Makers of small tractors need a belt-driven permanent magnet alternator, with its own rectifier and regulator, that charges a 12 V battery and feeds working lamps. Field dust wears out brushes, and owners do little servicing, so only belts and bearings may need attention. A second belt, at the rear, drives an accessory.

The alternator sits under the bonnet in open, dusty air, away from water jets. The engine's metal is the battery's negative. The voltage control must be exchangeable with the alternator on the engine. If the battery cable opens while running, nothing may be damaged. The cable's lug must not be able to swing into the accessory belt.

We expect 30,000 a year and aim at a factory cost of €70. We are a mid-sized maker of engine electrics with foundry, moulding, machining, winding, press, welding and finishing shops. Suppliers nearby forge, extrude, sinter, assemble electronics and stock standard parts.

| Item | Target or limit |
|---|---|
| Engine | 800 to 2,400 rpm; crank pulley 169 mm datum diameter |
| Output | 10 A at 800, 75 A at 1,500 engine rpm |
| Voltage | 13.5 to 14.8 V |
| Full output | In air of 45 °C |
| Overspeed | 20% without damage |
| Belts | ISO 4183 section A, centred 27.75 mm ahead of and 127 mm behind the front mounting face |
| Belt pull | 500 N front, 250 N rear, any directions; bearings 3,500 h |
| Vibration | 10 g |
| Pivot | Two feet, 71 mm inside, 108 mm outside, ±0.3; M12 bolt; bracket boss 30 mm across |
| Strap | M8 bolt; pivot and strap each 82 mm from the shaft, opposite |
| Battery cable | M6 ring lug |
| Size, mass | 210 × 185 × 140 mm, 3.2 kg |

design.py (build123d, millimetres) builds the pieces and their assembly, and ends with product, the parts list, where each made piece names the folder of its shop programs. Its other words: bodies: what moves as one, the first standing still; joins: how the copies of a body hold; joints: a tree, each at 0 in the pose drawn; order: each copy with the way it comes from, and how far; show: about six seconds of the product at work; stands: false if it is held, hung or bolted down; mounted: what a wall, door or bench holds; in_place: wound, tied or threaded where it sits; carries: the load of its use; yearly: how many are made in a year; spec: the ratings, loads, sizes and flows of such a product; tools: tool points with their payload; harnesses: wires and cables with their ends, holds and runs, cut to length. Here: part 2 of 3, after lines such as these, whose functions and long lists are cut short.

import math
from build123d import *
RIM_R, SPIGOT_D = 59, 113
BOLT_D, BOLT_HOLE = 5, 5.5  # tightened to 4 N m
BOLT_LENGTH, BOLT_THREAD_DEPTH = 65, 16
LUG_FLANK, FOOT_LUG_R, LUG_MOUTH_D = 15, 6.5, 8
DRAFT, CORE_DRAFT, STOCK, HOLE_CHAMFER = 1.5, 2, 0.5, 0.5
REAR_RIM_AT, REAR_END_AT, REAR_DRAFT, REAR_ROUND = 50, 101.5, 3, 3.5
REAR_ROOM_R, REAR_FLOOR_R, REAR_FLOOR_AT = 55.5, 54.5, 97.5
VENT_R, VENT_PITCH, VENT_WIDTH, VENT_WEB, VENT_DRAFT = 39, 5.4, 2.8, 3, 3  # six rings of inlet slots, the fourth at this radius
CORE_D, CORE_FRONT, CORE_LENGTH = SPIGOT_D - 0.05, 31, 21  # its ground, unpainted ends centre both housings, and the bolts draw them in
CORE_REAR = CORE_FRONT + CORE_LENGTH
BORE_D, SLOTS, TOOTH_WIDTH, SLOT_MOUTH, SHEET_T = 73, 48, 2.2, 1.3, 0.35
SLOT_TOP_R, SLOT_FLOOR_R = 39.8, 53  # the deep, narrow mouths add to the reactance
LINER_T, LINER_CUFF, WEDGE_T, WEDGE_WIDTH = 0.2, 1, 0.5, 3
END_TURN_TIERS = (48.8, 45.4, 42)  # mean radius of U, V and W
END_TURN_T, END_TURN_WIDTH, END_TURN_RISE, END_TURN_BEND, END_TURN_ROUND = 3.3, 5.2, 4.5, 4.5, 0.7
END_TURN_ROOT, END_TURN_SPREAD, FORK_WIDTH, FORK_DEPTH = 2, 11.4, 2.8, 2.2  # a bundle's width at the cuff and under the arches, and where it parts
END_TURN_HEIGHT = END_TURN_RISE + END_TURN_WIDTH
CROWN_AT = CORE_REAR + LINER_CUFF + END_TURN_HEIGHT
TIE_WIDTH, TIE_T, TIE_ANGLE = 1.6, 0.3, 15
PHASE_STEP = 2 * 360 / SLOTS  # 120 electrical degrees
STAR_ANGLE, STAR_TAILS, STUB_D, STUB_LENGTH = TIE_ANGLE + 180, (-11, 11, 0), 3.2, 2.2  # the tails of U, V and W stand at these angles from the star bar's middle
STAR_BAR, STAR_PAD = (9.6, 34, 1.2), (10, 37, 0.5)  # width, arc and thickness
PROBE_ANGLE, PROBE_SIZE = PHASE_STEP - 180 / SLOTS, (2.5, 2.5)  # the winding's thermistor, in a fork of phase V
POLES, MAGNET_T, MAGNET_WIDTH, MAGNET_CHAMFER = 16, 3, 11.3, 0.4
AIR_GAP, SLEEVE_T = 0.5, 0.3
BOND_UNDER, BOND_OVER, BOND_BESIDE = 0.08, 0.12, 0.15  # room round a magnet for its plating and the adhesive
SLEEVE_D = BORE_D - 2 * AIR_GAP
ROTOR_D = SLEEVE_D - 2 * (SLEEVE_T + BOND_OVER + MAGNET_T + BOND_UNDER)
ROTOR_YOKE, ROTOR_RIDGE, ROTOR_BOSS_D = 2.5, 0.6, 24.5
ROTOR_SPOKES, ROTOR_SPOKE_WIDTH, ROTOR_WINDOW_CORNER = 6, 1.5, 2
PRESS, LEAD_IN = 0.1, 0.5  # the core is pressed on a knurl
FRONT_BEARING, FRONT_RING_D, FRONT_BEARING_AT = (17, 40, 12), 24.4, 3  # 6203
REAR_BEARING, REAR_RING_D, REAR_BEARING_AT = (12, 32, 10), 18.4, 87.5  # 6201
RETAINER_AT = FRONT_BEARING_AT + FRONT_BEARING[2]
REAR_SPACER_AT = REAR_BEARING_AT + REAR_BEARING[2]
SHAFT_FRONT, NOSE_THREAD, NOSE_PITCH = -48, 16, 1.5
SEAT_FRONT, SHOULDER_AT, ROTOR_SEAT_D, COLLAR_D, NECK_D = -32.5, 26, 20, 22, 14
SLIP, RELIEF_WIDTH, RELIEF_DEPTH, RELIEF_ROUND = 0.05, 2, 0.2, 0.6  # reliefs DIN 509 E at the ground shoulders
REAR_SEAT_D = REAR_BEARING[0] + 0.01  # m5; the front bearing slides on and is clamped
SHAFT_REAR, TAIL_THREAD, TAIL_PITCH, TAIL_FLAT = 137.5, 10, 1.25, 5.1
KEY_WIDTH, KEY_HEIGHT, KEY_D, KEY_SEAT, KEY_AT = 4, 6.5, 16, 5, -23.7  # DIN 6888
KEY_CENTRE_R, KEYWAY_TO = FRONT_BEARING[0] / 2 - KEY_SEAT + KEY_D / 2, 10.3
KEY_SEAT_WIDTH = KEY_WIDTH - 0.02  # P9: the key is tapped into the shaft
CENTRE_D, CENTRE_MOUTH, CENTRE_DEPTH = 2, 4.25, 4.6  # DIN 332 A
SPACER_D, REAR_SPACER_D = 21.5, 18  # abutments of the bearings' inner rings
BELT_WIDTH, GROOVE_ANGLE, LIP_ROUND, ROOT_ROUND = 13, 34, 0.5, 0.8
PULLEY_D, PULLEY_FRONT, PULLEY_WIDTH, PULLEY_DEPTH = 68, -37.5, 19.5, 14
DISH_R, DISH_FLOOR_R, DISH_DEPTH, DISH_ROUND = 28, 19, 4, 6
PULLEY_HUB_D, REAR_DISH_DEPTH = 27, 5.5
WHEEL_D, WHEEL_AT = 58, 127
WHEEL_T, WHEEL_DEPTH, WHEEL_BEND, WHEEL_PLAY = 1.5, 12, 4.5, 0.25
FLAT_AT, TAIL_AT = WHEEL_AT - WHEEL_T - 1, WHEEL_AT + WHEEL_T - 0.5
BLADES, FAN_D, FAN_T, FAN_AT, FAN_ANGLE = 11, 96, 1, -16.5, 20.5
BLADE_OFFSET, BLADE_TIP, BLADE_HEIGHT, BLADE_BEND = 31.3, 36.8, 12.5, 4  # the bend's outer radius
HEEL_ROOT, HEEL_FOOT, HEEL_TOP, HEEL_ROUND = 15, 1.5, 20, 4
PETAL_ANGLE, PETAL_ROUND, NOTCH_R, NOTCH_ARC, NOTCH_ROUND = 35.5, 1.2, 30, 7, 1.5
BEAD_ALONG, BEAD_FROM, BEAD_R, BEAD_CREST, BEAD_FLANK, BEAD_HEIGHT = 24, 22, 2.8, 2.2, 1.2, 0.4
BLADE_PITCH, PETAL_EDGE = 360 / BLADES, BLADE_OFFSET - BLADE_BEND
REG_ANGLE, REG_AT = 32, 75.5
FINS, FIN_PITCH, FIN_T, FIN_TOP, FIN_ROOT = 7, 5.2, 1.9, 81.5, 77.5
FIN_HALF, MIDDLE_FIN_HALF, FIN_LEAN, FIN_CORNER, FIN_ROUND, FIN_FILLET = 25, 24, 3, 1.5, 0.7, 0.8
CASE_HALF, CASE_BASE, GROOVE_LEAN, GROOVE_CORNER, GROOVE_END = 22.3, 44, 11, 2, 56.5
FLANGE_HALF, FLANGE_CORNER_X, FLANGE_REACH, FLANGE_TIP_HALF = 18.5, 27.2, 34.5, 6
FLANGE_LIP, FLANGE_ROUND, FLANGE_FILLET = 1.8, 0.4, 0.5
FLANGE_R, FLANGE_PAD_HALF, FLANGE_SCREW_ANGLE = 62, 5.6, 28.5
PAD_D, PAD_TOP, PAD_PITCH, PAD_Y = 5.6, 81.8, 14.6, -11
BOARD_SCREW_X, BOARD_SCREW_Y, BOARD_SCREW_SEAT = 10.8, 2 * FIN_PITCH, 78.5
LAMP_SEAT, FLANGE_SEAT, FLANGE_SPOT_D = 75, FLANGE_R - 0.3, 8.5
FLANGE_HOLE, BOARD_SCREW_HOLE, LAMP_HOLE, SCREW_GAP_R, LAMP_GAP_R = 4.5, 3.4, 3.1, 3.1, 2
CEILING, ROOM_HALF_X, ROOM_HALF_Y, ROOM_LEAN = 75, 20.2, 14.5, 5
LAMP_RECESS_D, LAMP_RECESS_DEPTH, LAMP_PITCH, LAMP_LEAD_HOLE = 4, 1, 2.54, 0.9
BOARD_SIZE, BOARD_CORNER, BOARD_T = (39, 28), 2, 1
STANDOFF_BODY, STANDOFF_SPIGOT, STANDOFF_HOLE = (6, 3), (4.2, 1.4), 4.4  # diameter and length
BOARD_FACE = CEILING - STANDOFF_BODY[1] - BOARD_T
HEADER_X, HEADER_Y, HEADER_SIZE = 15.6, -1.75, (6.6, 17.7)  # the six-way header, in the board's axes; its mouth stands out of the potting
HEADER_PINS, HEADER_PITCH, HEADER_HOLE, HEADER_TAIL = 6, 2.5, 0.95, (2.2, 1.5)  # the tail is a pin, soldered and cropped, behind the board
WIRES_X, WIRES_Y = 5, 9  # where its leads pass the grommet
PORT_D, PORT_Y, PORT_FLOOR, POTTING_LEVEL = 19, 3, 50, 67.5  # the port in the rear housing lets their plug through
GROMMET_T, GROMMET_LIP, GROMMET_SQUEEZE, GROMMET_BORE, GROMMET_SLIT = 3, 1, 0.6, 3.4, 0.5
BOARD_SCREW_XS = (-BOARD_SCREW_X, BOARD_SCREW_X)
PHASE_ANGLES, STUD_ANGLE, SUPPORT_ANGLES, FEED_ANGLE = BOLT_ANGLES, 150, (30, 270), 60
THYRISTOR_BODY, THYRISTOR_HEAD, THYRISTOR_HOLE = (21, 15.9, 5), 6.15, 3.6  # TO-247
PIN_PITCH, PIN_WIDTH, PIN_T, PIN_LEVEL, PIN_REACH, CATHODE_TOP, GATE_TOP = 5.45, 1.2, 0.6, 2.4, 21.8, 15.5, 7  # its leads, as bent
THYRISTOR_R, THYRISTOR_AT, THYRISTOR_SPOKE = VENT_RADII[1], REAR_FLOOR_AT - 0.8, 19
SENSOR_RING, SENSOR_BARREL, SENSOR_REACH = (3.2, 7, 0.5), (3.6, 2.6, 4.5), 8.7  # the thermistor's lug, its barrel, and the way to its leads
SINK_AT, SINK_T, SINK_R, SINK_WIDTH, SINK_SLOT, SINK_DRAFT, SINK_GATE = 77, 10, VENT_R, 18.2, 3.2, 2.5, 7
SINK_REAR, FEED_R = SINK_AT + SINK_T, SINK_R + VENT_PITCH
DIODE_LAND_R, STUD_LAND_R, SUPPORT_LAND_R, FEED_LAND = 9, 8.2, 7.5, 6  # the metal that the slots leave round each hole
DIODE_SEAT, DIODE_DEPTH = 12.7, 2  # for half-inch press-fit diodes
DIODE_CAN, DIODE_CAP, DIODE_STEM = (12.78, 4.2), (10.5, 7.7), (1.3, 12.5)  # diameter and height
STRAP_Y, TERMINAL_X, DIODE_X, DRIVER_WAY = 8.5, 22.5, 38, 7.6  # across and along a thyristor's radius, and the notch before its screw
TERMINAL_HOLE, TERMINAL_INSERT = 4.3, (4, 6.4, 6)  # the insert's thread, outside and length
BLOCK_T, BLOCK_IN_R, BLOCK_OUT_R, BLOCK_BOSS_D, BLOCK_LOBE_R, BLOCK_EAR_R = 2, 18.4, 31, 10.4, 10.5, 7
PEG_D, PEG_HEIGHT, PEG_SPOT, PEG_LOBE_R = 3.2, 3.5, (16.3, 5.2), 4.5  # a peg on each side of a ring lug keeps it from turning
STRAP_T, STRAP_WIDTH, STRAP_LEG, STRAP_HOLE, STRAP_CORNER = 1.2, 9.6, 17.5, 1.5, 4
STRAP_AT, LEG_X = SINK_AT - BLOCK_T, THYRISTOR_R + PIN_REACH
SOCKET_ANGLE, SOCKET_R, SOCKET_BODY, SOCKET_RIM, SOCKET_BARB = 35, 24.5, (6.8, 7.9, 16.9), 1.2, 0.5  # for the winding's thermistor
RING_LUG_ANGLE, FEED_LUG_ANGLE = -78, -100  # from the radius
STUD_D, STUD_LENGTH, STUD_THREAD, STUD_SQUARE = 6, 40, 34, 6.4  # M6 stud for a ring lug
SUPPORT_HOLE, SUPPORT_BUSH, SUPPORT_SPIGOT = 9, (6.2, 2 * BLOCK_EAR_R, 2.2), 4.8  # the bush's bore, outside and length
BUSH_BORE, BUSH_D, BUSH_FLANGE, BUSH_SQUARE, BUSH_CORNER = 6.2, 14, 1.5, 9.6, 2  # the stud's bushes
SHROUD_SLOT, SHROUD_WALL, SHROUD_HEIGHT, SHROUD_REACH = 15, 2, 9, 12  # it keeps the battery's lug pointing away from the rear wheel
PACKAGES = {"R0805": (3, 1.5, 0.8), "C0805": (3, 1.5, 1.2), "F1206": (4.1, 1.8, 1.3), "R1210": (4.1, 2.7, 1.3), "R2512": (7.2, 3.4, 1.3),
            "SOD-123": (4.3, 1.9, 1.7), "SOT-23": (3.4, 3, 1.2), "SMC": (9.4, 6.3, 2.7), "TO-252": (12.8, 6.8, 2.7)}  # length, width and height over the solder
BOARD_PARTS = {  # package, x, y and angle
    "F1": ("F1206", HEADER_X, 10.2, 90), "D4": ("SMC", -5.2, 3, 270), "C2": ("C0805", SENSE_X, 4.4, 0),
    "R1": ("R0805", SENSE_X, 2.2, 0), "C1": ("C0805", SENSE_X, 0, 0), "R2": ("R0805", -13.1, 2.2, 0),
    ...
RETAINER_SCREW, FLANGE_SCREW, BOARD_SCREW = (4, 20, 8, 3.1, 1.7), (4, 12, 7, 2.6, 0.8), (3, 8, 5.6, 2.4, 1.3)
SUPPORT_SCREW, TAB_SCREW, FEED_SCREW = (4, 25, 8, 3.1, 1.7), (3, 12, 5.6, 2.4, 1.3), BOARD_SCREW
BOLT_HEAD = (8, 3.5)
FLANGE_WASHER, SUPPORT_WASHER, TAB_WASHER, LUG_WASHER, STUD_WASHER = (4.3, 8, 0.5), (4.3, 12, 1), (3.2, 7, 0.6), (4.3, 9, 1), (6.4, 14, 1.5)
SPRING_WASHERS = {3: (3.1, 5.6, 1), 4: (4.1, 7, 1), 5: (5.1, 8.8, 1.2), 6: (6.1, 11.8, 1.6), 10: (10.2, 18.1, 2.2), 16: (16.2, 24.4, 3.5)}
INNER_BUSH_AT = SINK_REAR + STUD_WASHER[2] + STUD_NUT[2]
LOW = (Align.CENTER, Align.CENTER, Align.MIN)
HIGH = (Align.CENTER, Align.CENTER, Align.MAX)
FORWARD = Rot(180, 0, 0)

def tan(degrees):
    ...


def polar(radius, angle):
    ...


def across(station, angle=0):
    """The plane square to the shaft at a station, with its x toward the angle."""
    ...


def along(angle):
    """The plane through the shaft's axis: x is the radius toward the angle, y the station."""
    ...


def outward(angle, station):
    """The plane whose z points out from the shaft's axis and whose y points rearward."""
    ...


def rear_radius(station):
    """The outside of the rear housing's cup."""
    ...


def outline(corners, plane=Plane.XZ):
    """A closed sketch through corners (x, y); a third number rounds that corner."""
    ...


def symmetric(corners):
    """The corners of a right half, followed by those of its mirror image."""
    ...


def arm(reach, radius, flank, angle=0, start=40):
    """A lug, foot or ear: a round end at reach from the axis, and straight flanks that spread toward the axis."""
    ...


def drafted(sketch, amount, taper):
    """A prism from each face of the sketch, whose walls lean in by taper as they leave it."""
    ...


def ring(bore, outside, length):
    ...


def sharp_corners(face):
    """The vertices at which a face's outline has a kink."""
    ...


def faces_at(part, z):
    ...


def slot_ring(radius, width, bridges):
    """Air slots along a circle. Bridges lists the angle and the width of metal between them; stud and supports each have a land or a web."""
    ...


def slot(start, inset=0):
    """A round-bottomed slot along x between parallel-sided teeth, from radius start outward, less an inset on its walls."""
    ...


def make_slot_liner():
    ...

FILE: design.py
def make_slot_wedge():
    with BuildPart() as part:
        Box(WEDGE_T, WEDGE_WIDTH, CORE_LENGTH + 2 * LINER_CUFF, align=(Align.MIN, Align.CENTER, Align.MIN))
    return part.part


def coil_side(radius):
    """The conductors of one slot, along x, from the core's middle to the cuff at z = 0; beyond it they lean over into their phase's tier."""
    section = slot(SLOT_TOP_R + WEDGE_T, LINER_T)
    ridge, half = END_TURN_RISE - LINER_T, END_TURN_T / 2 - LINER_T
    lean = outline([(SLOT_TOP_R, 0), (radius - half, END_TURN_RISE), (radius + half, END_TURN_RISE), (SLOT_FLOOR_R, 0)])
    gable = outline([(-ridge, 0), (0, ridge), (ridge, 0)], Plane.YZ)  # the room under the arches of the other two phases
    with BuildPart() as part:
        extrude(section, END_TURN_RISE)
        for profile in (lean, gable):
            extrude(profile, SLOT_FLOOR_R, both=True, mode=Mode.INTERSECT)
        extrude(section, -CORE_LENGTH / 2 - LINER_CUFF)
    return part.part


def end_turn(radius):
    """In its tier a slot's bundle spreads and forks, and each half arches over two slots toward the next pole, clear of the wedges' way."""
    reach, floor = radius * tan(360 / POLES), END_TURN_HEIGHT - FORK_DEPTH
    half = [(END_TURN_ROOT / 2, 0), (END_TURN_SPREAD / 2, END_TURN_RISE, END_TURN_ROUND), (reach, END_TURN_RISE), (reach, END_TURN_HEIGHT),
            (FORK_WIDTH / 2 + FORK_DEPTH, END_TURN_HEIGHT, END_TURN_BEND), (FORK_WIDTH / 2, floor)]
    with BuildPart() as part:
        extrude(outline(symmetric(half), Plane.YZ), SLOT_FLOOR_R)
        with Locations(across(0, 180)):
            add(ring(2 * radius - END_TURN_T, 2 * radius + END_TURN_T, END_TURN_HEIGHT), mode=Mode.INTERSECT)
        fillet([e for e in part.edges() if e.center().Z > floor - 0.1 and e.geom_type != GeomType.LINE], END_TURN_ROUND)
        split(bisect_by=along(180 / POLES))
        split(bisect_by=along(-180 / POLES), keep=Keep.BOTTOM)
    return part.part


def phase_winding(k):
    """A divided wave winding in every third slot: at each end, half of a slot's conductors turn left and half turn right."""
    radius = END_TURN_TIERS[k]
    with BuildPart() as pole:
        with Locations((0, 0, CORE_LENGTH + LINER_CUFF)):
            add([coil_side(radius), end_turn(radius)])
        mirror(about=across(CORE_LENGTH / 2))
    with BuildPart() as part:
        with PolarLocations(0, POLES, -180 / SLOTS):
            add(pole.part)

        # Its inner end stands up from a rear arch, for the star bar
        with Locations((*polar(radius, STAR_ANGLE + STAR_TAILS[k] - k * PHASE_STEP), CROWN_AT - CORE_FRONT)):
            Cylinder(STUB_D / 2, 2 * STUB_LENGTH)
    return part.part


def make_winding_u():
    return phase_winding(0)


def make_winding_v():
    return phase_winding(1)


def make_winding_w():
    return phase_winding(2)


def star_plate(width, arc, thickness):
    """A piece of a ring about the shaft's axis, astride x, with a hole for the tail of V and a notch for each of the others."""
    middle, hole = END_TURN_TIERS[1], STUB_D + 0.1
    with BuildPart() as part:
        with BuildSketch() as plate:
            Circle(middle + width / 2)
            Circle(middle - width / 2, mode=Mode.SUBTRACT)
            Polygon((0, 0), polar(RIM_R, -arc / 2), polar(RIM_R, arc / 2), align=None, mode=Mode.INTERSECT)
            fillet(sharp_corners(plate.face()), 1.5)
            for radius, angle in zip(END_TURN_TIERS, STAR_TAILS):
                with Locations(Rot(0, 0, angle) * Pos(radius, 0)):
                    Circle(hole / 2, mode=Mode.SUBTRACT)
                    if radius != middle:
                        Rectangle(END_TURN_T, hole, align=(Align.MIN if radius > middle else Align.MAX, Align.CENTER), mode=Mode.SUBTRACT)
            fillet(sharp_corners(plate.face()), 0.6)
        extrude(amount=thickness)
    return part.part


def make_star_bar():
    """Joins the inner ends of the three phases; it is soldered to them, laced down on its pad and varnished with the winding."""
    return star_plate(*STAR_BAR)


def make_star_pad():
    return star_plate(*STAR_PAD)


def make_lacing_tie(over=0):
    """A loop of braided tape that passes over a tooth and binds the end turns of the three phases together, with what lies over them."""
    inner, outer = END_TURN_TIERS[-1] - END_TURN_T / 2, END_TURN_TIERS[0] + END_TURN_T / 2
    with BuildPart() as part:
        for more, mode in ((TIE_T, Mode.ADD), (0, Mode.SUBTRACT)):
            crown = END_TURN_HEIGHT + over + more, END_TURN_ROUND + more
            extrude(outline([(inner - more, -more, 0.5 + more), (outer + more, -more, 0.5 + more), (outer + more, *crown), (inner - more, *crown)]),
                    TIE_WIDTH / 2, both=True, mode=mode)
    return part.part


# ---------------------------------------------------------------- rotor


def shaft_profile():
    """Radius and station of each corner: from the nose to the collar, and from there to the tail. Beyond each bearing's seat the shaft is a slip fit."""
    nose, front, seat, collar, rear, tail = (d / 2 for d in (NOSE_THREAD, FRONT_BEARING[0], ROTOR_SEAT_D, COLLAR_D, REAR_SEAT_D, TAIL_THREAD))
    knurl, neck, pulley, wheel = seat + PRESS / 2, NECK_D / 2, front - SLIP / 2, rear - SLIP / 2
    floor = RELIEF_WIDTH - RELIEF_DEPTH / tan(15)
    return ([(nose - 1.2, SHAFT_FRONT), (nose, SHAFT_FRONT + 1.2), (nose, SEAT_FRONT), (pulley, SEAT_FRONT + 0.8), (pulley, FRONT_BEARING_AT - 2), (front, FRONT_BEARING_AT - 1),
             (front, SHOULDER_AT - RELIEF_WIDTH), (front - RELIEF_DEPTH, SHOULDER_AT - floor), (front - RELIEF_DEPTH, SHOULDER_AT, RELIEF_ROUND),
             (seat - 0.1, SHOULDER_AT), (seat - 0.1, CORE_FRONT - 1), (knurl, CORE_FRONT), (knurl, CORE_REAR), (collar, CORE_REAR)],
            [(collar, CORE_REAR + 1), (neck, CORE_REAR + 6), (neck, REAR_BEARING_AT - 6), (REAR_SPACER_D / 2, REAR_BEARING_AT - 2), (REAR_SPACER_D / 2, REAR_BEARING_AT),
             (rear - RELIEF_DEPTH, REAR_BEARING_AT, RELIEF_ROUND), (rear - RELIEF_DEPTH, REAR_BEARING_AT + floor), (rear, REAR_BEARING_AT + RELIEF_WIDTH),
             (rear, REAR_SPACER_AT + 1), (wheel, REAR_SPACER_AT + 2), (wheel, TAIL_AT - 0.3), (wheel - 0.3, TAIL_AT),
             (tail, TAIL_AT), (tail, SHAFT_REAR - 1), (tail - 1, SHAFT_REAR)])


def make_shaft():
    nose, tail = shaft_profile()
    pilot, mouth = CENTRE_D / 2, CENTRE_MOUTH / 2
    centre = [(mouth, 0), (pilot, (mouth - pilot) / tan(30)), (pilot, CENTRE_DEPTH - 0.6), (0, CENTRE_DEPTH)]
    with BuildPart() as part:
        revolve(outline([(r, SHAFT_FRONT + depth) for r, depth in centre[::-1]] + nose + tail + [(r, SHAFT_REAR - depth) for r, depth in centre], along(180)))

        # Seat of the half-moon key, and the flat that drives the rear wheel
        with Locations(Pos(KEY_CENTRE_R, 0, KEY_AT) * Rot(90, 0, 0)):
            Cylinder(KEY_D / 2, KEY_SEAT_WIDTH, mode=Mode.SUBTRACT)
        with Locations((TAIL_FLAT, 0, FLAT_AT)):
            Box(3, 12, 5, align=(Align.MIN, Align.CENTER, Align.MIN), mode=Mode.SUBTRACT)
    return part.part


def make_rotor_core():
    """Ridges on the yoke place the magnets; the cooling air passes between the spokes."""
    r = ROTOR_D / 2
    with BuildPart() as part:
        with BuildSketch(mode=Mode.PRIVATE) as windows:
            Circle(r - ROTOR_YOKE)
            Circle(ROTOR_BOSS_D / 2, mode=Mode.SUBTRACT)
            with PolarLocations(r / 2, ROTOR_SPOKES, 180 / POLES):
                Rectangle(r, ROTOR_SPOKE_WIDTH, mode=Mode.SUBTRACT)
            fillet(windows.vertices(), ROTOR_WINDOW_CORNER)
        with BuildSketch():
            Circle(r + ROTOR_RIDGE)
            with PolarLocations(r, POLES):
                Rectangle(2 * MAGNET_T, MAGNET_WIDTH + 2 * BOND_BESIDE, mode=Mode.SUBTRACT)
            Circle(r)
            Circle(ROTOR_SEAT_D / 2, mode=Mode.SUBTRACT)
            add(windows.sketch, mode=Mode.SUBTRACT)
        extrude(amount=CORE_LENGTH)
    return part.part


def make_magnet(stock=0):
    """Both arcs are ground; the chamfer round the outer one leads the sleeve on."""
    inner = ROTOR_D / 2 + BOND_UNDER
    with BuildPart() as part:
        with BuildSketch():
            Circle(inner + MAGNET_T + stock)
            Circle(inner - stock, mode=Mode.SUBTRACT)
            Rectangle(ROTOR_D, MAGNET_WIDTH, align=(Align.MIN, Align.CENTER), mode=Mode.INTERSECT)
        extrude(amount=CORE_LENGTH)
        chamfer(part.faces().sort_by(Axis.X)[-1].edges(), MAGNET_CHAMFER + stock)
    return part.part


def make_rotor_sleeve():
    return ring(SLEEVE_D - 2 * SLEEVE_T, SLEEVE_D, CORE_LENGTH)


def make_locating_ring():
    return ring(FRONT_BEARING[0] + 0.1, SPACER_D, SHOULDER_AT - RETAINER_AT)


def make_fan_spacer():
    return ring(FRONT_BEARING[0] + 0.1, SPACER_D, FRONT_BEARING_AT - FAN_AT - FAN_T)


def make_rear_spacer():
    return ring(REAR_BEARING[0] + 0.1, REAR_SPACER_D, WHEEL_AT - WHEEL_T - REAR_SPACER_AT)


# ---------------------------------------------------------------- fan and wheels


def round_the_fan(corners):
    """The corners of one blade, repeated for each."""
    return [(*polar(math.hypot(x, y), math.degrees(math.atan2(y, x)) - k * BLADE_PITCH), *radius) for k in range(BLADES) for x, y, *radius in corners]


def fan_notch():
    """The two corners of the notch at a blade's heel."""
    return [(*polar(NOTCH_R, PETAL_ANGLE + BLADE_PITCH - arc), NOTCH_ROUND) for arc in (0, NOTCH_ARC)]


def fan_sector(inset, top=BLADE_HEIGHT):
    """The solid from notch to notch whose surface is the outside of a petal and its blade, or lies an inset within it."""
    wall, start = BLADE_OFFSET - inset, PETAL_ANGLE - NOTCH_ARC / 2

    # A stiffening bead rises from the petal, runs round the bend and fades into the blade
    with BuildPart() as bead:
        crest, side = inset - BEAD_HEIGHT, wall - 0.1
        extrude(outline([(BEAD_FROM + inset, crest, BEAD_R - inset), (side, crest, BEAD_R - inset), (side, 2 * BEAD_R), (BEAD_FROM + inset, 2 * BEAD_R)],
                        Plane.YZ.offset(BEAD_ALONG)), BEAD_CREST / 2 + BEAD_FLANK - inset * tan(45 / 2), both=True)
        chamfer(bead.faces().filter_by(Plane.YZ).edges(), BEAD_FLANK)
    with BuildPart() as part:
        extrude(outline([(0, inset), (wall, inset, BLADE_BEND - inset), (wall, top), (0, top)], Plane.YZ), FAN_D / 2)
        split(bisect_by=along(start), keep=Keep.BOTTOM)
        split(bisect_by=along(start + BLADE_PITCH))
        add(bead.part)
    return part.part


def fan_heel():
    """The room beside the sloping inner edge of a blade."""
    high = BLADE_HEIGHT + FAN_T
    with BuildPart() as part:
        extrude(outline([(0, HEEL_FOOT), (HEEL_ROOT, HEEL_FOOT), (HEEL_TOP, BLADE_HEIGHT, HEEL_ROUND), (BLADE_TIP + FAN_T, BLADE_HEIGHT), (BLADE_TIP + FAN_T, high), (0, high)],
                        Plane.XZ.offset(-BLADE_OFFSET)), BLADE_BEND, both=True)
    return part.part


def make_fan():
    beyond = BLADE_OFFSET + FAN_T
    petal = [*fan_notch(), (HEEL_ROOT + FAN_T, beyond), (BLADE_TIP, beyond), (BLADE_TIP, BLADE_OFFSET - FAN_T, PETAL_ROUND), (*polar(FAN_D / 2, PETAL_ANGLE), PETAL_ROUND)]
    with BuildPart() as blade:
        add(fan_sector(0))
        add([fan_sector(FAN_T), fan_heel()], mode=Mode.SUBTRACT)
        extrude(outline(round_the_fan(petal), across(-FAN_T)), 2 * BLADE_HEIGHT, mode=Mode.INTERSECT)
    with BuildPart() as part:
        add([blade.part.transformed(rotate=(0, 0, k * BLADE_PITCH)) for k in range(BLADES)])
        with BuildSketch():
            Circle(FRONT_BEARING[0] / 2 + 0.05)
            RectangleRounded(KEYWAY_TO, KEY_WIDTH + 0.2, 0.5, align=(Align.MIN, Align.CENTER))
        extrude(amount=FAN_T, mode=Mode.SUBTRACT)
    return part.part


def pulley_rear_dish():
    """From the rim to the hub; it stays as cast."""
    hub, floor = PULLEY_HUB_D / 2, PULLEY_WIDTH - REAR_DISH_DEPTH
    return [(PULLEY_D / 2 - 2.5, PULLEY_WIDTH), (hub + 4.5, floor, 3), (hub + 0.3, floor, 2), (hub, FAN_AT - PULLEY_FRONT)]


def make_pulley():
    r, bore = PULLEY_D / 2, FRONT_BEARING[0] / 2
    middle, top = PULLEY_WIDTH / 2, BELT_WIDTH / 2
    root = top - PULLEY_DEPTH * tan(GROOVE_ANGLE / 2)
    hub_end = FAN_AT - PULLEY_FRONT
    with BuildPart() as part:
        revolve(outline([
            (bore, DISH_DEPTH), (DISH_FLOOR_R, DISH_DEPTH, DISH_ROUND), (DISH_R, 0), (r, 0, LIP_ROUND), (r, middle - top, LIP_ROUND),
            (r - PULLEY_DEPTH, middle - root, ROOT_ROUND), (r - PULLEY_DEPTH, middle + root, ROOT_ROUND), (r, middle + top, LIP_ROUND),
            (r, PULLEY_WIDTH, LIP_ROUND), *pulley_rear_dish(), (bore + LEAD_IN, hub_end), (bore, hub_end - LEAD_IN)]))
        Box(KEYWAY_TO, KEY_WIDTH, hub_end, align=(Align.MIN, Align.CENTER, Align.MIN), mode=Mode.SUBTRACT)
    return part.part


def wheel_flank():
    """The belt's side of a half, from the flat middle to beyond the rim."""
    r, top, slope = WHEEL_D / 2, BELT_WIDTH / 2, tan(GROOVE_ANGLE / 2)
    return [(r - WHEEL_DEPTH - 3.5, 0), (r - WHEEL_DEPTH, top - WHEEL_DEPTH * slope), (r + 5, top + 5 * slope)]


def make_rear_wheel_half():
    """Two of these pressings, back to back, form the groove."""
    with BuildPart() as part:
        with BuildSketch(Plane.XZ):
            with BuildLine():
                FilletPolyline((4, 0), *wheel_flank(), radius=WHEEL_BEND)
                offset(amount=WHEEL_T, side=Side.LEFT)
            make_face()
        revolve()
        Cylinder(WHEEL_D / 2, BELT_WIDTH, align=LOW, mode=Mode.INTERSECT)
        with BuildSketch():
            Circle((REAR_BEARING[0] + WHEEL_PLAY) / 2)
            with Locations((TAIL_FLAT + WHEEL_PLAY / 2, 0)):
                Rectangle(3, 12, align=(Align.MIN, Align.CENTER), mode=Mode.SUBTRACT)
        extrude(amount=2 * WHEEL_T, both=True, mode=Mode.SUBTRACT)
    return part.part


# ---------------------------------------------------------------- regulator


def seat_cone(less=0):
    """The rear housing's cup as the regulator sees it."""
    with BuildPart() as part:
        revolve(outline([(0, -20), (rear_radius(REG_AT - 20) - less, -20), (rear_radius(REG_AT + 20) - less, 20), (0, 20)], Plane.XY), Axis.Y)
    return part.part


def case_room():
    depth = 25
    with BuildPart() as part:
        for plane, half, lean, mode in ((Plane.XZ, ROOM_HALF_X, ROOM_LEAN, Mode.ADD), (Plane.YZ, ROOM_HALF_Y, CORE_DRAFT, Mode.INTERSECT)):
            mouth = half + depth * tan(lean)
            extrude(outline([(-mouth, CEILING - depth), (mouth, CEILING - depth), (half, CEILING), (-half, CEILING)], plane), 30, both=True, mode=mode)
        fillet([e for e in part.edges() if abs(e.tangent_at(0.5).Z) > 0.9], 1)
        fillet(faces_at(part, CEILING).edges(), 0.5)
    return part.part


def case_slab(half_width, lean, plane=Plane.YZ, top=FIN_TOP + 1, *corner):
    """A slab through the whole case that is half_width thick on each side at its top, and spreads by lean toward the base."""
    with BuildPart() as part:
        extrude(outline(symmetric([(half_width + (top - CASE_BASE) * tan(lean), CASE_BASE), (half_width, top, *corner)]), plane), FLANGE_REACH, both=True)
    return part.part


def case_block(half_length, lean, half_width):
    """A drafted block with rounded edges: the case's body, or a single fin."""
    with BuildPart() as part:
        add(case_slab(half_length, lean, Plane.XZ, FIN_TOP, FIN_CORNER))
        add(case_slab(half_width, DRAFT), mode=Mode.INTERSECT)
        fillet([e for f in part.faces() if abs(f.normal_at().Y) > 0.9 for e in f.edges() if e.center().Z > CASE_BASE + 1], FIN_ROUND)
    return part.part


def case_groove(pitches):
    """The steel between two fins: it runs over the top and fades out down both ends."""
    with BuildPart() as part:
        add(case_slab((pitches * FIN_PITCH - FIN_T) / 2, -DRAFT))
        add(case_slab(CASE_HALF, GROOVE_LEAN, Plane.XZ, FIN_ROOT, GROOVE_CORNER), mode=Mode.SUBTRACT)
        split(bisect_by=Plane.XY.offset(GROOVE_END))
        fillet([e for f in faces_at(part, FIN_ROOT) for e in f.edges().filter_by(Axis.X)], FIN_FILLET)
    return part.part


def case_flange():
    """The curved foot: a narrow lip along the sides that widens to an ear at each end, with a raised pad for the screw."""
    def top(y):
        return rear_radius(REG_AT + y) + FLANGE_LIP, y

    edge, foot = FLANGE_HALF + 1, FLANGE_PAD_HALF + 1.2
    with BuildPart() as part:
        revolve(outline([(CASE_BASE, edge), top(edge), (*top(foot), 1.2), (FLANGE_R, FLANGE_PAD_HALF, 1.5), (FLANGE_R, -FLANGE_PAD_HALF, 1.5),
                         (*top(-foot), 1.2), top(-edge), (CASE_BASE, -edge)], Plane.XY), Axis.Y)
        plan = outline(symmetric([(FLANGE_CORNER_X, -FLANGE_HALF, 2), (FLANGE_REACH, -FLANGE_TIP_HALF, 4), (FLANGE_REACH, FLANGE_TIP_HALF, 4),
                                  (FLANGE_CORNER_X, FLANGE_HALF, 2)]), Plane.XY.offset(CASE_BASE + 1))
        add(drafted(plan, FLANGE_R - CASE_BASE, DRAFT), mode=Mode.INTERSECT)
        fillet(part.faces().sort_by(Axis.Y)[0].edges().sort_by(Axis.Z)[-1], FLANGE_ROUND)
    return part.part

def case_casting():
    with BuildPart() as part:
        # Body on its flange
        add(case_flange())
        add(case_block(FIN_HALF, FIN_LEAN, ((FINS - 1) * FIN_PITCH + FIN_T) / 2))
        fillet([e for e in part.edges(Select.NEW) if e.center().Z > CASE_BASE + 5], FLANGE_FILLET)

        # Fins; the middle one is shorter and leaves room for the flange screws
        with Locations(*[(0, side * (k + 0.5) * FIN_PITCH) for side in (-1, 1) for k in range(1, FINS // 2)]):
            add(case_groove(1), mode=Mode.SUBTRACT)
        add(case_groove(2), mode=Mode.SUBTRACT)
        fillet(faces_at(part, FIN_TOP).edges().filter_by(Axis.X).sort_by(Axis.Y)[1:-1], FIN_ROUND)
        add(case_block(MIDDLE_FIN_HALF, DRAFT, FIN_T / 2))
        fillet(faces_at(part, FIN_ROOT).edges().filter_by(Axis.X).sort_by_distance((0, 0, FIN_ROOT))[:2], FIN_FILLET)
        add([seat_cone(), case_room()], mode=Mode.SUBTRACT)

        # Three round pads in the second fin
        with Locations(*[(k * PAD_PITCH, PAD_Y, CEILING) for k in (-1, 0, 1)]):
            Cone(PAD_D / 2 + 0.3, PAD_D / 2, PAD_TOP - CEILING, align=LOW)
        fillet(faces_at(part, PAD_TOP).edges(), 0.25)

        # Seats of the board's screws, and the gap in the fin for the lamp
        with Locations(*[(x, BOARD_SCREW_Y, BOARD_SCREW_SEAT) for x in BOARD_SCREW_XS]):
            Cone(SCREW_GAP_R, SCREW_GAP_R - 0.1, 2, align=HIGH)
            Cone(SCREW_GAP_R, SCREW_GAP_R + 0.15, 4, align=LOW, mode=Mode.SUBTRACT)
        with Locations((0, BOARD_SCREW_Y, BOARD_SCREW_SEAT)):
            Cone(LAMP_GAP_R, LAMP_GAP_R + 1, 4, align=LOW, mode=Mode.SUBTRACT)
    return part.part


def make_regulator_case():
    with BuildPart() as part:
        add(case_casting())

        # Holes for the board's screws and the lamp
        with Locations(*[(x, BOARD_SCREW_Y, CEILING) for x in BOARD_SCREW_XS]):
            Hole(BOARD_SCREW_HOLE / 2)
        with Locations((0, BOARD_SCREW_Y, CEILING)):
            Hole(LAMP_HOLE / 2)
            Cylinder(LAMP_RECESS_D / 2, LAMP_RECESS_DEPTH, align=LOW, mode=Mode.SUBTRACT)

        # Spot-faced holes of the flange screws
        with Locations(*FLANGE_PLACES):
            Hole(FLANGE_HOLE / 2)
            Cylinder(FLANGE_SPOT_D / 2, 8, align=LOW, mode=Mode.SUBTRACT)
    return part.part


def make_control_board():
    """The trigger board; it is fitted turned over, with its parts toward the shaft."""
    with BuildPart() as part:
        with BuildSketch():
            RectangleRounded(*BOARD_SIZE, BOARD_CORNER)
            with Locations(*[(x, BOARD_SCREW_Y) for x in BOARD_SCREW_XS]):
                Circle(STANDOFF_HOLE / 2, mode=Mode.SUBTRACT)
            with Locations((0, BOARD_SCREW_Y)):
                with GridLocations(LAMP_PITCH, 0, 2, 1):
                    Circle(LAMP_LEAD_HOLE / 2, mode=Mode.SUBTRACT)
            with Locations((HEADER_X, HEADER_Y)):
                with GridLocations(0, HEADER_PITCH, 1, HEADER_PINS):
                    Circle(HEADER_HOLE / 2, mode=Mode.SUBTRACT)
        extrude(amount=BOARD_T)
    return part.part


def make_grommet():
    """Shuts the port and grips the regulator's leads, which are slipped in through a slit behind their plug; its lip lies on the cup."""
    with BuildPart() as part:
        for d, outer, inner in ((PORT_D + GROMMET_SQUEEZE, 0, GROMMET_T), (PORT_D + 2 * GROMMET_LIP, -GROMMET_LIP, 0)):
            with BuildPart(mode=Mode.PRIVATE) as layer:
                with Locations((WIRES_X, PORT_Y, PORT_FLOOR)):
                    Cylinder(d / 2, CEILING - PORT_FLOOR, align=LOW)
                add(seat_cone(outer), mode=Mode.INTERSECT)
                add(seat_cone(inner), mode=Mode.SUBTRACT)
            add(layer.part)
        with Locations((WIRES_X, WIRES_Y, REAR_ROOM_R)):
            Hole(GROMMET_BORE / 2)
            Box(GROMMET_SLIT, PORT_D / 2, PORT_D, align=(Align.CENTER, Align.MIN, Align.CENTER), mode=Mode.SUBTRACT)
    return part.part


# Places in the regulator
STANDOFF_PLACES = [Pos(x, BOARD_SCREW_Y, BOARD_FACE + BOARD_T) for x in BOARD_SCREW_XS]
FLANGE_PLACES = [Rot(0, side * FLANGE_SCREW_ANGLE, 0) * Pos(0, 0, FLANGE_SEAT) for side in (-1, 1)]
BOARD_PLACE = Pos(0, 0, BOARD_FACE + BOARD_T) * Rot(0, 180, 0)
LAMP_PLACE = Pos(0, BOARD_SCREW_Y, LAMP_SEAT)


def make_potting():
    """Fills the case round all that is in it."""
    with BuildPart() as part:
        add(case_room())
        split(bisect_by=Plane.XY.offset(POTTING_LEVEL))
        with BuildSketch(Plane.XY.offset(BOARD_FACE)):
            RectangleRounded(*BOARD_SIZE, BOARD_CORNER)
        extrude(amount=BOARD_T, mode=Mode.SUBTRACT)
        for package, size in PACKAGES.items():
            with Locations(*[BOARD_PLACE * Pos(x, y, BOARD_T) * Rot(0, 0, angle) for kind, x, y, angle in BOARD_PARTS.values() if kind == package]):
                Box(*size, align=LOW, mode=Mode.SUBTRACT)
        for piece, places in ((make_standoff(), STANDOFF_PLACES), (make_lamp(), [LAMP_PLACE])):
            with Locations(*places):
                add(piece, mode=Mode.SUBTRACT)
        with Locations((-HEADER_X, HEADER_Y, BOARD_FACE + BOARD_T)):
            Box(*HEADER_SIZE, CEILING - POTTING_LEVEL, align=HIGH, mode=Mode.SUBTRACT)
            with GridLocations(0, HEADER_PITCH, 1, HEADER_PINS):
                Cylinder(HEADER_TAIL[0] / 2, HEADER_TAIL[1], align=LOW, mode=Mode.SUBTRACT)
        with Locations(*[(x, BOARD_SCREW_Y, BOARD_SCREW_SEAT) for x in BOARD_SCREW_XS]):
            Cylinder(BOARD_SCREW[0] / 2, BOARD_SCREW[1] + 1, align=HIGH, mode=Mode.SUBTRACT)
    return part.part


# ---------------------------------------------------------------- rectifier


def on_straps(x):
    """A place on the line of each phase's strap."""
    return [Rot(0, 0, a) * Pos(x, STRAP_Y) for a in PHASE_ANGLES]


def sink_casting():
    """A ring of four ribs in line with those of the end wall, with draft both ways from its middle; the diodes' seats are cored, and the mounting holes are cast to size."""
    with BuildPart() as part:
        with BuildSketch(across(SINK_T / 2), mode=Mode.PRIVATE) as parting:
            Circle(SINK_R + SINK_WIDTH / 2)
            Rectangle(SINK_GATE, SINK_R + SINK_WIDTH / 2 + 0.3, align=(Align.CENTER, Align.MIN))  # a flat on which the gate is trimmed
            Circle(SINK_R - SINK_WIDTH / 2, mode=Mode.SUBTRACT)
            with Locations(*[polar(THYRISTOR_R, a) for a in PHASE_ANGLES]):
                Circle(DRIVER_WAY / 2, mode=Mode.SUBTRACT)
            fillet([v for v in parting.vertices(Select.LAST) if math.isclose(math.hypot(v.X, v.Y), SINK_R - SINK_WIDTH / 2)], 1)
            aside = math.degrees(math.atan2(STRAP_Y, DIODE_X))
            for radius, middle, land, more in ((SINK_R - VENT_PITCH, aside - 2, 2 * DIODE_LAND_R + 2, []), (SINK_R, aside, 2 * DIODE_LAND_R, []),
                                               (FEED_R, aside, 2 * math.sqrt(DIODE_LAND_R ** 2 - VENT_PITCH ** 2), [(FEED_ANGLE, FEED_LAND)])):
                add(slot_ring(radius, SINK_SLOT, [(a + middle, land) for a in PHASE_ANGLES] + more), mode=Mode.SUBTRACT)
            for places, d in ((on_straps(DIODE_X), DIODE_SEAT - 2 * STOCK), ([polar(SINK_R, a) for a in SUPPORT_ANGLES], SUPPORT_HOLE)):
                with Locations(*places):
                    Circle(d / 2, mode=Mode.SUBTRACT)
            with Locations(Rot(0, 0, STUD_ANGLE) * Pos(SINK_R, 0)):
                RectangleRounded(STUD_SQUARE + 0.1, STUD_SQUARE + 0.1, 0.8, mode=Mode.SUBTRACT)
        add([half for side in (-1, 1) for half in drafted(parting.sketch, side * SINK_T / 2, SINK_DRAFT)])
    return part.part


def make_heat_sink():
    """The positive pole: it joins the diodes' cathodes to the output stud."""
    with BuildPart() as part:
        add(sink_casting())
        with Locations(*[place * Pos(0, 0, SINK_T) for place in on_straps(DIODE_X)]):
            CounterSinkHole(DIODE_SEAT / 2, DIODE_SEAT / 2 + LEAD_IN, counter_sink_angle=90)
        with Locations(polar(FEED_R, FEED_ANGLE)):
            Hole(FEED_SCREW[0] / 2)  # M3
    return part.part


def block_moulding():
    """A ring that lies on the heat sink, with a boss, two pegs and a driver's notch for each phase; its two ears insulate the support screws."""
    terminals, boss = on_straps(TERMINAL_X), TERMINAL_INSERT[2] - BLOCK_T
    pegs = [place * Rot(0, 0, RING_LUG_ANGLE) * Pos(PEG_SPOT[0], side * PEG_SPOT[1]) for place in terminals for side in (-1, 1)]
    with BuildPart() as part:
        with BuildSketch() as plate:
            Circle(BLOCK_OUT_R)
            add([arm(SINK_R, BLOCK_EAR_R, LUG_FLANK, a, TERMINAL_X) for a in SUPPORT_ANGLES])
            for places, radius in ((terminals, BLOCK_LOBE_R), (pegs, PEG_LOBE_R)):
                with Locations(*places):
                    Circle(radius)
            with Locations(*[Rot(0, 0, a) * Pos(SINK_R, 0) for a in PHASE_ANGLES]):
                SlotCenterToCenter(2 * (SINK_R - THYRISTOR_R), DRIVER_WAY, mode=Mode.SUBTRACT)
            fillet(sharp_corners(plate.face()), 1.5)
            Circle(BLOCK_IN_R, mode=Mode.SUBTRACT)
            with Locations(Rot(0, 0, SOCKET_ANGLE) * Pos(SOCKET_R, 0)):
                RectangleRounded(SOCKET_BODY[0] + 0.2, SOCKET_BODY[1] + 0.2, 0.5, mode=Mode.SUBTRACT)
        extrude(amount=-BLOCK_T)
        with Locations(*terminals):
            Cone(BLOCK_BOSS_D / 2, BLOCK_BOSS_D / 2 - boss * tan(1), boss, align=LOW)
        with Locations(*[peg * Pos(0, 0, -BLOCK_T) for peg in pegs]):
            Cone(PEG_D / 2 - PEG_HEIGHT * tan(3), PEG_D / 2, PEG_HEIGHT, align=HIGH)
        with Locations(*[polar(SINK_R, a) for a in SUPPORT_ANGLES]):
            Cone(SUPPORT_HOLE / 2 - 0.1, SUPPORT_HOLE / 2 - 0.2, SUPPORT_SPIGOT, align=LOW)
            with Locations((0, 0, -BLOCK_T)):
                Cone(SUPPORT_BUSH[0] / 2 + 0.1, SUPPORT_BUSH[0] / 2, BLOCK_T + SUPPORT_SPIGOT, align=LOW, mode=Mode.SUBTRACT)
        fillet([e for z in (boss, SUPPORT_SPIGOT, -BLOCK_T - PEG_HEIGHT) for f in faces_at(part, z) for e in f.outer_wire().edges()], 0.4)
    return part.part


def make_terminal_block():
    with BuildPart() as part:
        add(block_moulding())
        with Locations(*on_straps(TERMINAL_X)):
            Hole(TERMINAL_INSERT[1] / 2)
    return part.part


def make_diode_strap():
    """From a terminal, at its origin, over a diode's stem and down past the heat sink, where its leg lies along a thyristor's cathode lead."""
    half, leg = STRAP_WIDTH / 2, LEG_X - TERMINAL_X
    with BuildPart() as part:
        extrude(outline([(-half, 0), (leg, 0, STRAP_T), (leg, -STRAP_LEG), (leg + STRAP_T, -STRAP_LEG), (leg + STRAP_T, STRAP_T, 2 * STRAP_T), (-half, STRAP_T)]),
                half, both=True)
        fillet(part.edges().filter_by(Axis.Z).group_by(Axis.X)[0], STRAP_CORNER)
        Hole(TERMINAL_HOLE / 2)
        with Locations((DIODE_X - TERMINAL_X, 0)):
            Hole(STRAP_HOLE / 2)
    return part.part


def bush(bore, outside, length, spigot=0):
    """An insulating collar below z = 0, and above it a spigot for a support's hole."""
    above = [(SUPPORT_HOLE / 2 - 0.1, 0), (SUPPORT_HOLE / 2 - 0.2, spigot, 0.4)] if spigot else []
    with BuildPart() as part:
        revolve(outline([(bore / 2 + (length + spigot) * tan(1), -length), (outside / 2 - 0.1, -length, 0.5), (outside / 2, 0), *above, (bore / 2, spigot)]))
    return part.part


def make_support_bush():
    return bush(*SUPPORT_BUSH, SUPPORT_SPIGOT)


def make_inner_bush():
    return bush(BUSH_BORE, BUSH_D, REAR_FLOOR_AT - INNER_BUSH_AT)


def make_outer_bush():
    """A shroud that is open toward x, on a square spigot that keys it in the end wall."""
    spigot = REAR_END_AT - REAR_FLOOR_AT - 0.3
    with BuildPart() as part:
        for half, floor, reach, taper, mode in ((SHROUD_SLOT / 2 + SHROUD_WALL, 0, SHROUD_REACH, 1, Mode.ADD), (SHROUD_SLOT / 2, BUSH_FLANGE, SHROUD_REACH + 1, -1, Mode.SUBTRACT)):
            with BuildSketch(across(floor), mode=Mode.PRIVATE) as plan:
                with BuildLine():
                    Polyline((0, -half), (reach, -half), (reach, half), (0, half))
                    ThreePointArc((0, half), (-half, 0), (0, -half))
                make_face()
            add(drafted(plan.sketch, SHROUD_HEIGHT - floor, taper), mode=mode)
        fillet(faces_at(part, BUSH_FLANGE).edges().sort_by(Axis.X)[:-1], 0.4)
        with BuildSketch(mode=Mode.PRIVATE) as square:
            RectangleRounded(BUSH_SQUARE, BUSH_SQUARE, BUSH_CORNER)
        add(drafted(square.sketch, -spigot, 1))
        with Locations((0, 0, -spigot)):
            Cone(BUSH_BORE / 2 + 0.1, BUSH_BORE / 2, spigot + BUSH_FLANGE, align=LOW, mode=Mode.SUBTRACT)
    return part.part


# ---------------------------------------------------------------- bought parts


def make_thyristor():
    """TO-247 about its hole; the back is the anode, whose lead is cropped. Cathode and gate are bent up."""
    end, upper = THYRISTOR_BODY[0] - THYRISTOR_HEAD, PIN_LEVEL + PIN_T
    with BuildPart() as part:
        with Locations((end, 0)):
            Box(*THYRISTOR_BODY, align=(Align.MAX, Align.CENTER, Align.MIN))
        Hole(THYRISTOR_HOLE / 2)
        for y, length in ((-PIN_PITCH, 4), (0, 1.5), (PIN_PITCH, 4)):
            with Locations((end, y, PIN_LEVEL)):
                Box(length, 2, PIN_T, align=(Align.MIN, Align.CENTER, Align.MIN))
        for y, top in ((-PIN_PITCH, CATHODE_TOP), (PIN_PITCH, GATE_TOP)):
            extrude(outline([(end, PIN_LEVEL), (PIN_REACH, PIN_LEVEL, 1 + PIN_T), (PIN_REACH, top), (PIN_REACH - PIN_T, top), (PIN_REACH - PIN_T, upper, 1), (end, upper)],
                            Plane.XZ.offset(-y)), PIN_WIDTH / 2, both=True)
    return part.part


def make_thermistor():
    """About the hole of its lug, with the barrel toward x."""
    width, height, length = SENSOR_BARREL
    with BuildPart() as part:
        with BuildSketch():
            Circle(SENSOR_RING[1] / 2)
            Rectangle(SENSOR_REACH - 1, height, align=(Align.MIN, Align.CENTER))
            Circle(SENSOR_RING[0] / 2, mode=Mode.SUBTRACT)
        extrude(amount=SENSOR_RING[2])
        with BuildSketch(Plane.YZ.offset(SENSOR_REACH)):
            RectangleRounded(width, height, 1, align=(Align.CENTER, Align.MIN))
        extrude(amount=-length)
    return part.part


def make_winding_thermistor():
    """A coated bead, without its leads."""
    with BuildPart() as part:
        Cylinder(PROBE_SIZE[0] / 2, PROBE_SIZE[1], align=LOW)
        fillet(part.edges().filter_by(GeomType.CIRCLE), 0.2)
    return part.part


def make_sensor_socket():
    """A panel housing whose rim lies on z = 0, with two barbs behind the panel."""
    width, depth, length = SOCKET_BODY
    with BuildPart() as part:
        with BuildSketch(across(-SOCKET_RIM)):
            RectangleRounded(width, depth, 0.5)
        extrude(amount=length)
        Box(width / 2, depth + 2 * SOCKET_RIM, SOCKET_RIM, align=HIGH)
        extrude(outline(symmetric([(depth / 2 + SOCKET_BARB, BLOCK_T), (depth / 2, length / 2)]), Plane.YZ), width / 4, both=True)
    return part.part


def make_diode():
    """Press-fit rectifier: the knurled can is the cathode, and the anode's stem stands out of a resin cap."""
    with BuildPart() as part:
        for d, height in (DIODE_CAN, DIODE_CAP, DIODE_STEM):
            Cylinder(d / 2, height, align=LOW)
        chamfer(faces_at(part, DIODE_CAN[1])[0].outer_wire().edges(), 0.3)
        fillet(faces_at(part, DIODE_CAP[1])[0].outer_wire().edges(), 1.5)
    return part.part


def lug_mouth(reach, barrel):
    """Where the wire leaves a ring lug; z points into the barrel."""
    return Pos(reach, 0, barrel[1] / 2) * Rot(0, -90, 0)


def make_ring_lug(hole, width, thickness, reach, barrel):
    """About its hole, with the barrel toward x."""
    with BuildPart() as part:
        with BuildSketch():
            Circle(width / 2)
            Rectangle(reach - barrel[2] + 1, barrel[1] - 0.4, align=(Align.MIN, Align.CENTER))
            Circle(hole / 2, mode=Mode.SUBTRACT)
        extrude(amount=thickness)
        with Locations(Pos(0, 0, 0.1) * lug_mouth(reach, barrel)):
            add(ring(*barrel))
    return part.part


def make_lamp():
    with BuildPart() as part:
        revolve(outline([(0, 0), (1.9, 0), (1.9, 1), (1.5, 1), (1.5, 5.2, 1.4), (0, 5.2)]))
        with GridLocations(LAMP_PITCH, 0, 2, 1):
            Box(0.5, 0.5, LAMP_SEAT - BOARD_FACE + 0.4, align=HIGH)
    return part.part


def make_standoff():
    """Its body stands on z = 0."""
    with BuildPart() as part:
        for (d, length), align in ((STANDOFF_BODY, LOW), (STANDOFF_SPIGOT, HIGH)):
            Cylinder(d / 2, length, align=align)
        Hole(BOARD_SCREW[0] / 2)
    return part.part


def ball_track(bearing, play=0):
    """The room in which the balls run."""
    bore, outside, width = bearing
    with BuildPart() as part:
        with Locations((0, 0, width / 2)):
            Torus((bore + outside) / 4, 0.15 * (outside - bore) + play)
    return part.part


def make_inner_ring(bearing, shoulder):
    with BuildPart() as part:
        add(ring(bearing[0], shoulder, bearing[2]))
        add(ball_track(bearing, 0.05), mode=Mode.SUBTRACT)
    return part.part


def make_outer_ring(bearing, shoulder):
    """The outer ring with balls, cage and both seals."""
    inner, outer, width = shoulder / 2 + 0.1, bearing[1] / 2, bearing[2]
    with BuildPart() as part:
        revolve(outline([(inner, 0.3), (outer - 3, 0.3), (outer - 3, 0), (outer, 0, 0.6), (outer, width, 0.6), (outer - 3, width),
                         (outer - 3, width - 0.3), (inner, width - 0.3)]))
        add(ball_track(bearing))
    return part.part


def hexagon(flats, height):
    r, bevel = flats / 2, flats * 0.06
    with BuildPart() as part:
        with BuildSketch():
            RegularPolygon(r, 6, major_radius=False)
        extrude(amount=height)
        revolve(outline([(0, 0), (0.96 * r, 0), (1.17 * r, bevel), (1.17 * r, height - bevel), (0.96 * r, height), (0, height)]), mode=Mode.INTERSECT)
    return part.part


def shank(d, length):
    with BuildPart() as part:
        Cylinder(d / 2, length, align=HIGH)
        chamfer(faces_at(part, -length).edges(), 0.12 * d)
    return part.part


def make_nut(d, flats, height):
    with BuildPart() as part:
        add(hexagon(flats, height))
        Hole(d / 2)
    return part.part


def make_through_bolt():
    with BuildPart() as part:
        add([hexagon(*BOLT_HEAD), shank(BOLT_D, BOLT_LENGTH)])
    return part.part


def make_cross_screw(d, length, head, height, crown):
    with BuildPart() as part:
        revolve(outline([(0, 0), (head / 2, 0), (head / 2, height, crown), (0, height)]))
        add(shank(d, length))
        for plane in (Plane.XZ, Plane.YZ):
            extrude(outline([(-0.55 * d, height), (-0.15 * d, 0.35 * height), (0.15 * d, 0.35 * height), (0.55 * d, height)], plane), 0.12 * d, both=True, mode=Mode.SUBTRACT)
    return part.part


def make_socket_screw(d, length, head, key):
    with BuildPart() as part:
        Cylinder(head / 2, d, align=LOW)
        chamfer(faces_at(part, d).edges(), 0.1 * d)
        add(shank(d, length))
        with BuildSketch(across(d)):
            RegularPolygon(key / 2, 6, major_radius=False)
        extrude(amount=-0.55 * d, mode=Mode.SUBTRACT)
    return part.part


def make_spring_washer(d):
    bore, outside, thickness = SPRING_WASHERS[d]
    with BuildPart() as part:
        add(ring(bore, outside, thickness))
        fillet(part.edges().filter_by(GeomType.CIRCLE).group_by(SortBy.RADIUS)[-1], thickness / 5)
        with Locations(Pos(bore / 2, 0, thickness / 2) * Rot(25, 0, 0)):
            Box(outside - bore + 1, 0.07 * d + 0.2, 2 * thickness, mode=Mode.SUBTRACT)
    return part.part


def make_wave_washer(bore, outside, thickness, height):
    """Three waves, between z = 0 and the height at which it is fitted."""
    with BuildPart() as wave:
        for angle in range(0, 121, 10):
            with BuildSketch(along(angle)):
                with Locations((bore / 2, (height - thickness) * math.sin(math.radians(1.5 * angle)) ** 2)):
                    Rectangle((outside - bore) / 2, thickness, align=Align.MIN)
        loft()
    with BuildPart() as part:
        with PolarLocations(0, 3):
            add(wave.part)
    return part.part


def make_o_ring(bore, cord):
    with BuildPart() as part:
        Torus((bore + cord) / 2, cord / 2)
    return part.part


def make_key():
    """About the centre of its arc, which lies toward -x."""
    with BuildPart() as part:
        Cylinder(KEY_D / 2, KEY_WIDTH, rotation=(90, 0, 0))
        split(bisect_by=Plane.YZ.offset(KEY_HEIGHT - KEY_D / 2), keep=Keep.BOTTOM)
    return part.part


def make_output_stud():
    """Cup head square neck bolt."""
    with BuildPart() as part:
        revolve(outline([(0, 0), (7, 0), (7, 0.8), (3.5, 3.3, 5), (0, 3.3)]))
        with BuildSketch():
            RectangleRounded(STUD_SQUARE, STUD_SQUARE, 1)
        extrude(amount=-3)
        add(shank(STUD_D, STUD_LENGTH))
    return part.part


# ---------------------------------------------------------------- assembly

AXIS = Plane((0, 0, RIM_R), x_dir=(-1, 0, 0), z_dir=(0, 1, 0)).location
REGULATOR = AXIS * outward(REG_ANGLE, REG_AT).location


def at(station, angle=0, radius=0):
    """A place on or beside the shaft's axis, with z rearward."""
    return AXIS * Rot(0, 0, angle) * Pos(radius, 0, station)


def point(place, x=0, y=0, z=0):
    return [round(v, 2) for v in (place * Pos(x, y, z)).position]


def way(place, x=0, y=0, z=0):
    return [round(v, 5) for v in ((place * Pos(x, y, z)).position - place.position).normalized()]


def copies(name, count):
    return [f"{name}-{k + 1}" for k in range(count)]


# Places in the rectifier, with z forward
THYRISTOR_PLACES = [at(THYRISTOR_AT, a, THYRISTOR_R) * FORWARD for a in PHASE_ANGLES]
SENSOR_PLACE = THYRISTOR_PLACES[0] * Pos(0, 0, THYRISTOR_BODY[2]) * Rot(0, 0, 75)
TERMINAL_PLACES = [at(STRAP_AT) * place * FORWARD for place in on_straps(TERMINAL_X)]
RING_PLACES = [place * Pos(0, 0, STRAP_T) * Rot(0, 0, -RING_LUG_ANGLE) for place in TERMINAL_PLACES]
FEED_PLACE = at(SINK_AT, FEED_ANGLE, FEED_R) * Rot(0, 0, FEED_LUG_ANGLE) * FORWARD

# The winding's thermistor and its socket, with z rearward
PROBE_PLACE, SOCKET_PLACE = at(CROWN_AT - FORK_DEPTH, PROBE_ANGLE, END_TURN_TIERS[1]), at(STRAP_AT, SOCKET_ANGLE, SOCKET_R)

if __name__ == "__main__":
    liner, wedge, magnet, wheel_half = make_slot_liner(), make_slot_wedge(), make_magnet(), make_rear_wheel_half()
    thyristor, diode, standoff, star_tie = make_thyristor(), make_diode(), make_standoff(), make_lacing_tie(STAR_PAD[2] + STAR_BAR[2])
    bolt, bolt_washer, small_washer, plain_washer = make_through_bolt(), make_spring_washer(5), make_spring_washer(4), ring(*FLANGE_WASHER)
    retainer_screw, flange_screw = make_cross_screw(*RETAINER_SCREW), make_cross_screw(*FLANGE_SCREW)
